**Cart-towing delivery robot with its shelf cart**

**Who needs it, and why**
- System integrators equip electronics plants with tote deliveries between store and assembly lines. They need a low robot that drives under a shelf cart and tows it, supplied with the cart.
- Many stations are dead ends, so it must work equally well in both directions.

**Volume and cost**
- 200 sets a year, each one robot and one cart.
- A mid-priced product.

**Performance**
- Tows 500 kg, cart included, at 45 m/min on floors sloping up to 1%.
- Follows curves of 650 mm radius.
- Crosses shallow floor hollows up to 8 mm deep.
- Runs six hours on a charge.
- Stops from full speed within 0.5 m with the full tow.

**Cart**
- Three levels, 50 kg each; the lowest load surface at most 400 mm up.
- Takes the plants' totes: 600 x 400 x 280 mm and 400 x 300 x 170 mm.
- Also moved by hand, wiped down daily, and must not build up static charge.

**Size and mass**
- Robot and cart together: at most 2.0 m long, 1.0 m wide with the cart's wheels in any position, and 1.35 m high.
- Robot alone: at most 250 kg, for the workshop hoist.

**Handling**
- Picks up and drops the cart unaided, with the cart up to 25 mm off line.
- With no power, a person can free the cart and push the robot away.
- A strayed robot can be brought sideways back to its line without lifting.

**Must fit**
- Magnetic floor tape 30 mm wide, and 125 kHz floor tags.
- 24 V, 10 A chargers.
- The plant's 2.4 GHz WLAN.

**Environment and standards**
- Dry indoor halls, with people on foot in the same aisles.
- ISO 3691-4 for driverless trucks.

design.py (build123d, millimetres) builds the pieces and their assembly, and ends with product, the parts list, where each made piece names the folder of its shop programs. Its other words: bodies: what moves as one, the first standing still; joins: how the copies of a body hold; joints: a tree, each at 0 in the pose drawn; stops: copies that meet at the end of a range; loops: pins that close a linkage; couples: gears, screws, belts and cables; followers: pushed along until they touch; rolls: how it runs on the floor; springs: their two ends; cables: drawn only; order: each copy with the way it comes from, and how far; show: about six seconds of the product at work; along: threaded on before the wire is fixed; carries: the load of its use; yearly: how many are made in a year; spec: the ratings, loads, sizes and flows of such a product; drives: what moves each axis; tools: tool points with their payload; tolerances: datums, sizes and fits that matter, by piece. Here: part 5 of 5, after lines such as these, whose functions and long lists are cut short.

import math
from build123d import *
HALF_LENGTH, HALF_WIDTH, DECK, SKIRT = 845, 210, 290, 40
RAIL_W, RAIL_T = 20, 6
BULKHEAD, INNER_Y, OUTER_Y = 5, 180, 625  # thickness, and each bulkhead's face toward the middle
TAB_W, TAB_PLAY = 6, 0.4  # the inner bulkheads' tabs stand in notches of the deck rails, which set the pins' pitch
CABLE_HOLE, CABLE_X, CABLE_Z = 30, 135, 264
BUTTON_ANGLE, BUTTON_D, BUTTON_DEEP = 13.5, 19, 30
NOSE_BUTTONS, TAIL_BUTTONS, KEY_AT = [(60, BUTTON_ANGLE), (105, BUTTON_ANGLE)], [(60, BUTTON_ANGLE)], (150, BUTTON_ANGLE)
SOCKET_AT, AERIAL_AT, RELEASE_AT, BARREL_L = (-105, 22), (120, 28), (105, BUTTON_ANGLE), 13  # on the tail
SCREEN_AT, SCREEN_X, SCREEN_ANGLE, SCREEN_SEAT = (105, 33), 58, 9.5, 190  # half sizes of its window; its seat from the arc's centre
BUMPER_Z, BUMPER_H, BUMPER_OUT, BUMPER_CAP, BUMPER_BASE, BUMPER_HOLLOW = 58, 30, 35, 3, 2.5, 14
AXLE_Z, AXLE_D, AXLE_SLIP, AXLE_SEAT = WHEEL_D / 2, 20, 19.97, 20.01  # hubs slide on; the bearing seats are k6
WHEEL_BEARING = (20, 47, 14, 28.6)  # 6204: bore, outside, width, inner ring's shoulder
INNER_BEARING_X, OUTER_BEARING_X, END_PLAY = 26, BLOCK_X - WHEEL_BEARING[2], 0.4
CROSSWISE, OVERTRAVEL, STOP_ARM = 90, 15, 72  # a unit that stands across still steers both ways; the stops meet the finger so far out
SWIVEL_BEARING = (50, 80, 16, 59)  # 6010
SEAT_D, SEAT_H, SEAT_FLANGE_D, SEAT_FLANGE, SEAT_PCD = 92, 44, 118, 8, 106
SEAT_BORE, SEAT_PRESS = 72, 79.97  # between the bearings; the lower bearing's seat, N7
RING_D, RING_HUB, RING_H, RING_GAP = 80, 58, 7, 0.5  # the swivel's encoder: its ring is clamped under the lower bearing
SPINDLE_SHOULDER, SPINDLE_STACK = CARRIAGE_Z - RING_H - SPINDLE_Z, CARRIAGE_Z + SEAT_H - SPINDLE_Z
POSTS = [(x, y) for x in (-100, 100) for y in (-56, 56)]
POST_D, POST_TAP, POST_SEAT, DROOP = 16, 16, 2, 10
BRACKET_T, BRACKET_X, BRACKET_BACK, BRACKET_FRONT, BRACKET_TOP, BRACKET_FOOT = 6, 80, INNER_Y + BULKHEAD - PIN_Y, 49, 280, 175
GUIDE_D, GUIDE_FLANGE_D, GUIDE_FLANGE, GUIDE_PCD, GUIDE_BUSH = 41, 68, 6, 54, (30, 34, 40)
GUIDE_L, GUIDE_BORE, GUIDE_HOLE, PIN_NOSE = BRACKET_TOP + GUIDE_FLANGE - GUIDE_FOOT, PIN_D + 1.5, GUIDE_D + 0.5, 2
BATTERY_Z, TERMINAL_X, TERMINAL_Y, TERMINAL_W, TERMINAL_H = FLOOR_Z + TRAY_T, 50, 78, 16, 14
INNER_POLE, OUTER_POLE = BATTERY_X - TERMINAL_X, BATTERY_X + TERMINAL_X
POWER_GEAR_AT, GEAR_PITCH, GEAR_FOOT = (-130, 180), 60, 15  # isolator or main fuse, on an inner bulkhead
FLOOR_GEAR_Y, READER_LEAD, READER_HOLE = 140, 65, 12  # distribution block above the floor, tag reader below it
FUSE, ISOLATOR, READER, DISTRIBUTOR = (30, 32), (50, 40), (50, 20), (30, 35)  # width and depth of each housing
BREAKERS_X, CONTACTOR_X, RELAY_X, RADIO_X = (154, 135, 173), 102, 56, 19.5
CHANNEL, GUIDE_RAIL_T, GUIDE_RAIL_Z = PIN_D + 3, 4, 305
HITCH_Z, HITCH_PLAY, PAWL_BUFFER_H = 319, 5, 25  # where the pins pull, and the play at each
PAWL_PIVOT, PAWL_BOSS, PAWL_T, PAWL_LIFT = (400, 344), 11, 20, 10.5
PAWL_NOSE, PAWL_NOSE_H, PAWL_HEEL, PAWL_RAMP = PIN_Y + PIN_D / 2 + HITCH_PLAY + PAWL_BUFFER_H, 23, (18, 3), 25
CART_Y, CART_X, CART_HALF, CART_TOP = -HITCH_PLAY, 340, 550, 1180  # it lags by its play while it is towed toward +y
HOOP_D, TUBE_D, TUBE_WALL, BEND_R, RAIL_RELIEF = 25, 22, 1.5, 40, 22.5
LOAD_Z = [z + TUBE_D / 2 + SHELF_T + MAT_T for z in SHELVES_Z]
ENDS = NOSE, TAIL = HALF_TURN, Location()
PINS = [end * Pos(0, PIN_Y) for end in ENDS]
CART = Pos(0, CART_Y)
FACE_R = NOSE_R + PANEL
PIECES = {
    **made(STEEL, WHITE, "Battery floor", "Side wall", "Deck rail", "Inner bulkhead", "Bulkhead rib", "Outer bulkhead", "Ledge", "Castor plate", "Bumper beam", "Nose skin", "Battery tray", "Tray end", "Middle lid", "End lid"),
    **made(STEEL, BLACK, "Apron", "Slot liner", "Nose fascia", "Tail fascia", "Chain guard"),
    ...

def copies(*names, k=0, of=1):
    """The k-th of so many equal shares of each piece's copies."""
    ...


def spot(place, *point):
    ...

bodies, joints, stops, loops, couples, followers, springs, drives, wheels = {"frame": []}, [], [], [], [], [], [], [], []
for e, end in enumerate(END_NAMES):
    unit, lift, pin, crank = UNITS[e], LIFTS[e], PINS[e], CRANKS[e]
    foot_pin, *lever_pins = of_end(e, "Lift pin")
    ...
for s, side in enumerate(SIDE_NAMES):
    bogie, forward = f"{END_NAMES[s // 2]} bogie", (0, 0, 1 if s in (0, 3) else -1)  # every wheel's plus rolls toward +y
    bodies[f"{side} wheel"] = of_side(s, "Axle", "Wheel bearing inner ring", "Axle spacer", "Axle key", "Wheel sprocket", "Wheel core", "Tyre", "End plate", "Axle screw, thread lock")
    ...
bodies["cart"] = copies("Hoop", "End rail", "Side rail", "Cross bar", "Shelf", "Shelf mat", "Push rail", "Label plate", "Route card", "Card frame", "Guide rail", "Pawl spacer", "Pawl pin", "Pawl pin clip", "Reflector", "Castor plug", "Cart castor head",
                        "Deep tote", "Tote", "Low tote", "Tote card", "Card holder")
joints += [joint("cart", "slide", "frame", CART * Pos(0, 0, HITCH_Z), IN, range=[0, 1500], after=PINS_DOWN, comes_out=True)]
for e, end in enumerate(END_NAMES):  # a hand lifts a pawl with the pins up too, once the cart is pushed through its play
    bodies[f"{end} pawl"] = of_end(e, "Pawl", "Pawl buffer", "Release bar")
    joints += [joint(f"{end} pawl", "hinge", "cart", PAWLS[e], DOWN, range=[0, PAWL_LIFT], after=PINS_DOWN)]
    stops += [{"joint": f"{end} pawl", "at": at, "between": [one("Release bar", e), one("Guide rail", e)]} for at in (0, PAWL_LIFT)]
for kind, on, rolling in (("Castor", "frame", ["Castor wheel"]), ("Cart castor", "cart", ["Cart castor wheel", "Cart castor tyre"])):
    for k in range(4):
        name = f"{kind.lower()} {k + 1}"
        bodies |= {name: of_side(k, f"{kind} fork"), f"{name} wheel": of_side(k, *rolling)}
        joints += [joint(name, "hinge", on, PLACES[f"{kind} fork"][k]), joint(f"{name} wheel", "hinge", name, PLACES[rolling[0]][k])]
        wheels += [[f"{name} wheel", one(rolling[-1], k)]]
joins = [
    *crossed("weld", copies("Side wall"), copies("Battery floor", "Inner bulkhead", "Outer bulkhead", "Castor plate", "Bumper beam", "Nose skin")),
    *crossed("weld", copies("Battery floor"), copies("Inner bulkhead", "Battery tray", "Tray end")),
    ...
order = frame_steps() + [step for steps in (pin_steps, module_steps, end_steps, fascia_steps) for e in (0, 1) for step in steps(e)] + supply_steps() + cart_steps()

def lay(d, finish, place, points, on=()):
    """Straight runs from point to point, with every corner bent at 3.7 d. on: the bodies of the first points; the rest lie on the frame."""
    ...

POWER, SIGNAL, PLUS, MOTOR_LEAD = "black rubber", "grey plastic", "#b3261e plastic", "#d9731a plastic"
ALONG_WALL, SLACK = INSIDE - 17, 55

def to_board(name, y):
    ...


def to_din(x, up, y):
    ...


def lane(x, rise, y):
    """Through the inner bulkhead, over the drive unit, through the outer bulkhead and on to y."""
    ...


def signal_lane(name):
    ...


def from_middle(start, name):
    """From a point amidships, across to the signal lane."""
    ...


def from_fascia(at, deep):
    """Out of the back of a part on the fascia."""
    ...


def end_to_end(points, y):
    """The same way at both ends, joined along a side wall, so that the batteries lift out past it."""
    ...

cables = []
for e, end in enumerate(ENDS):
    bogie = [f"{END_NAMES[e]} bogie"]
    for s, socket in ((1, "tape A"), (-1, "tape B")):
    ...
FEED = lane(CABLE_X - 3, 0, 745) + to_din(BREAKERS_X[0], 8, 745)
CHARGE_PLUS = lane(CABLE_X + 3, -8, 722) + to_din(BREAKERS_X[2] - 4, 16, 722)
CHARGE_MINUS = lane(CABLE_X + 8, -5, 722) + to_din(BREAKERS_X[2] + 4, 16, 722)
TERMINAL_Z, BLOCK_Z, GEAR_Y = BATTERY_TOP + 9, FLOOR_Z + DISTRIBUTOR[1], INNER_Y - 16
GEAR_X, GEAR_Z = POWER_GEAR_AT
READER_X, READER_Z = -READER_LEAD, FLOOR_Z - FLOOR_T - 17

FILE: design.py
cables += [
    lay(7, POWER, TAIL, [(TERMINAL_W / 2 - INNER_POLE, TERMINAL_Y, TERMINAL_Z), (INNER_POLE - TERMINAL_W / 2, TERMINAL_Y, TERMINAL_Z)]),
    lay(7, PLUS, TAIL, [(-OUTER_POLE, TERMINAL_Y + TERMINAL_W / 2, TERMINAL_Z), (-OUTER_POLE, GEAR_Y, TERMINAL_Z), (-OUTER_POLE, GEAR_Y, GEAR_Z + FUSE[0] / 2)]),
    lay(7, PLUS, NOSE, [(-GEAR_X, -GEAR_Y, GEAR_Z - FUSE[0] / 2), (-GEAR_X, -GEAR_Y, 105), (ALONG_WALL, -125, 105), (ALONG_WALL, 110, 105), (GEAR_X - 12, 110, 105), (GEAR_X - 12, GEAR_Y, 105), (GEAR_X - 12, GEAR_Y, GEAR_Z - ISOLATOR[0] / 2)]),
    lay(7, PLUS, TAIL, [(-GEAR_X - 12, -GEAR_Y, GEAR_Z - ISOLATOR[0] / 2), (-GEAR_X - 12, -GEAR_Y, 120), (ALONG_WALL, -125, 120), (ALONG_WALL, 118, 120), (10, FLOOR_GEAR_Y, 120), (10, FLOOR_GEAR_Y, BLOCK_Z)]),
    lay(7, POWER, TAIL, [(OUTER_POLE, TERMINAL_Y + TERMINAL_W / 2, TERMINAL_Z), (OUTER_POLE, 113, TERMINAL_Z), (60, 113, 150), (-10, FLOOR_GEAR_Y, 150), (-10, FLOOR_GEAR_Y, BLOCK_Z)]),
    lay(3, POWER, TAIL, [(-GEAR_X, -GEAR_Y - 8, GEAR_Z - ISOLATOR[0] / 2), (-GEAR_X, -GEAR_Y - 8, 94), (ALONG_WALL, -GEAR_Y - 8, 94), (ALONG_WALL, FLOOR_GEAR_Y + 10, 94), (0, FLOOR_GEAR_Y + 10, 94), (0, FLOOR_GEAR_Y + 10, BLOCK_Z)]),
    lay(8, POWER, TAIL, [(23, FLOOR_GEAR_Y, BLOCK_Z - 6), (FEED[0][0], FLOOR_GEAR_Y, BLOCK_Z - 6), (FEED[0][0], FLOOR_GEAR_Y, CABLE_Z), *FEED]),
    lay(8, POWER, NOSE, [(23, -FLOOR_GEAR_Y, BLOCK_Z - 6), (ALONG_WALL, -FLOOR_GEAR_Y, BLOCK_Z - 6), (ALONG_WALL, FLOOR_GEAR_Y, BLOCK_Z - 6), (FEED[0][0], FLOOR_GEAR_Y, CABLE_Z), *FEED]),
    lay(4, SIGNAL, TAIL, end_to_end(signal_lane("link"), 112)),
    lay(4, SIGNAL, TAIL, end_to_end(lane(CABLE_X + 6, 0, 730) + to_din(RELAY_X + 4, 18, 730), 120)),
    lay(4, SIGNAL, NOSE, from_middle([(-GEAR_PITCH / 2 - 7, FLOOR_GEAR_Y, READER_Z), (READER_X, FLOOR_GEAR_Y, READER_Z), (READER_X, FLOOR_GEAR_Y, 200)], "reader")),
    lay(4, SIGNAL, NOSE, [*from_fascia(SCREEN_AT, FACE_R - SCREEN_SEAT + 14), *to_board("port", 708)]),
    lay(4, SIGNAL, TAIL, [*to_din(RADIO_X - 5, -14, 716)[::-1], *to_board("port", 716)]),
    lay(3, POWER, TAIL, [*from_fascia(AERIAL_AT, BARREL_L), *to_din(RADIO_X, 14, 724)]),
    lay(5, POWER, TAIL, [*from_fascia(SOCKET_AT, BUTTON_DEEP), *to_din(BREAKERS_X[2], -14, 752)]),
    lay(4, PLUS, TAIL, [(GEAR_X + 12, GEAR_Y, GEAR_Z - FUSE[0] / 2), (GEAR_X + 12, GEAR_Y, 140), (CHARGE_PLUS[0][0], 160, 140), (CHARGE_PLUS[0][0], 160, CHARGE_PLUS[0][2]), *CHARGE_PLUS]),
    lay(4, POWER, TAIL, [(-17, FLOOR_GEAR_Y + 9, BLOCK_Z), (-17, FLOOR_GEAR_Y + 9, 106), (CHARGE_MINUS[0][0], 160, 106), (CHARGE_MINUS[0][0], 160, CHARGE_MINUS[0][2]), *CHARGE_MINUS]),
    lay(3, SIGNAL, NOSE, [*from_fascia(NOSE_BUTTONS[1], BUTTON_DEEP), *to_din(RELAY_X + 12, 2, 724)]),
    lay(3, SIGNAL, NOSE, [*from_fascia(KEY_AT, BUTTON_DEEP), *to_din(BREAKERS_X[2], -14, 730)]),
    lay(4, SIGNAL, NOSE, [*to_din(BREAKERS_X[2], 16, 720)[::-1], *lane(CABLE_X, 8, 720)[::-1], (CABLE_X, 150, CABLE_Z + 8), (GEAR_X + 15, 150, CABLE_Z + 8), (GEAR_X + 15, 150, GEAR_Z + ISOLATOR[0] / 2)]),
]

product = {
    "name": "Two-way tunnel tug (AGV, cart-towing mobile robot) with its shelf cart",
    "yearly": 200,
    "pieces": PIECES,
    "bodies": bodies,
    "joins": joins,
    "joints": joints,
    "stops": stops,
    "loops": loops,
    "couples": couples,
    "followers": followers,
    "springs": springs,
    "drives": drives,
    "rolls": {"along": [0, 1, 0], "wheels": wheels},
    "cables": cables,
    "order": order,
    "show": [
        {"move": {"roll": 600}, "seconds": 1.2},
        {"move": {"nose crank": 180, "tail crank": 180}, "seconds": 0.8},
        {"move": {"roll": 1800, "cart": 1200}, "seconds": 1.6},
        {"move": {"nose swivel": CROSSWISE, "tail swivel": -CROSSWISE, "nose lift": 14, "tail lift": 14}, "seconds": 1},
        {"move": {"nose lift": 32, "tail lift": 32}, "seconds": 2.2, "steady": True},
    ],
    "tools": [{"on": "Shelf mat-2", "at": spot(CART, 0, 0, LOAD_Z[1]), "payload_kg": 150}],  # the tug carries nothing and tows 500 kg; this cart takes 50 kg a shelf
    "carries": [{"on": [mat], "newtons": 490} for mat in copies("Shelf mat")],
    "tolerances": {  # bearing and bush seats, and what sets the play in the coupling
        "Axle": {"features": [{"at": [AXLE_SEAT / 2, 0, z + WHEEL_BEARING[2] / 2], "size": [-0.008, 0.005], "ra": 0.8} for z in (INNER_BEARING_X, OUTER_BEARING_X)]},  # k6
        "Axle block": {"features": [{"at": [s * OUTER_BEARING_X, 0, WHEEL_BEARING[1] / 2], "size": "H7", "ra": 1.6} for s in (-1, 1)]},
        "Spindle": {"features": [{"at": [SWIVEL_BEARING[0] / 2, 0, SPINDLE_SHOULDER + RING_H + 8], "size": "h6", "ra": 0.8}]},
        "Swivel seat": {"features": [{"at": [SEAT_PRESS / 2, 0, 8], "size": [-0.009, 0.021], "ra": 1.6}, {"at": [SWIVEL_BEARING[1] / 2, 0, SEAT_H - 8], "size": "H7", "ra": 1.6}]},  # N7, H7
        "Top plate": {"features": [{"at": [x + POST_D / 2, y, POST_SEAT / 2], "size": "H7"} for x, y in POSTS]},
        "Pin guide": {"features": [{"at": [GUIDE_BUSH[1] / 2, 0, -GUIDE_BUSH[2] / 2], "size": "H7", "ra": 1.6}]},
        "Deck rail": {"features": [{"at": [(TAB_W - RAIL_W) / 2, s * (INNER_Y - TAB_PLAY / 2), RAIL_T / 2], "place": 0.2} for s in (-1, 1)]},
        "Pin bracket": {"features": [{"at": [GUIDE_HOLE / 2, 0, BRACKET_TOP - BRACKET_T / 2], "position": 0.4}]},
        "Guide rail": {"features": [{"at": [(CHANNEL + GUIDE_RAIL_T) / 2, s * PAWL_PIVOT[0], PAWL_PIVOT[1]], "position": 0.3} for s in (-1, 1)]},
        "Pawl": {"features": [{"at": [PAWL_NOSE - PAWL_PIVOT[0], HITCH_Z - PAWL_PIVOT[1], PAWL_T / 3], "place": 0.3}]},
    },
    "spec": {
        "size": [2 * (HALF_LENGTH + BUMPER_OUT), None, CART_TOP + HOOP_D / 2],
        "grams": 218000,
        "volts": 24,
        # Towing 500 kg on the level takes 102 N, or 80 W at the tyres and 133 from the batteries; with 28 for the brakes and 35 for the controls, 196.
        # Half the time it stands, at 35; two starts a minute add 11. Six hours take 760 Wh of the 900 that the batteries give at that rate
        "watts": 127,
        "run_hours": 6,
        "loads": [
            *[{"on": pin, "newtons": 470, "way": [0, -1, 0], "at": spot(place, 0, 0, HITCH_Z)} for pin, place in zip(copies("Tow pin"), PINS)],  # the rated pull; 500 kg take 300 N to start on a 1 % slope
            {"on": "Tow pin-1", "newtons": 2100, "way": [0, 1, 0], "at": spot(PINS[0], 0, 0, HITCH_Z)},  # an emergency stop: 500 kg run through the loosest pair's 14.4 of play onto a pawl's buffer
        ],
    },
}
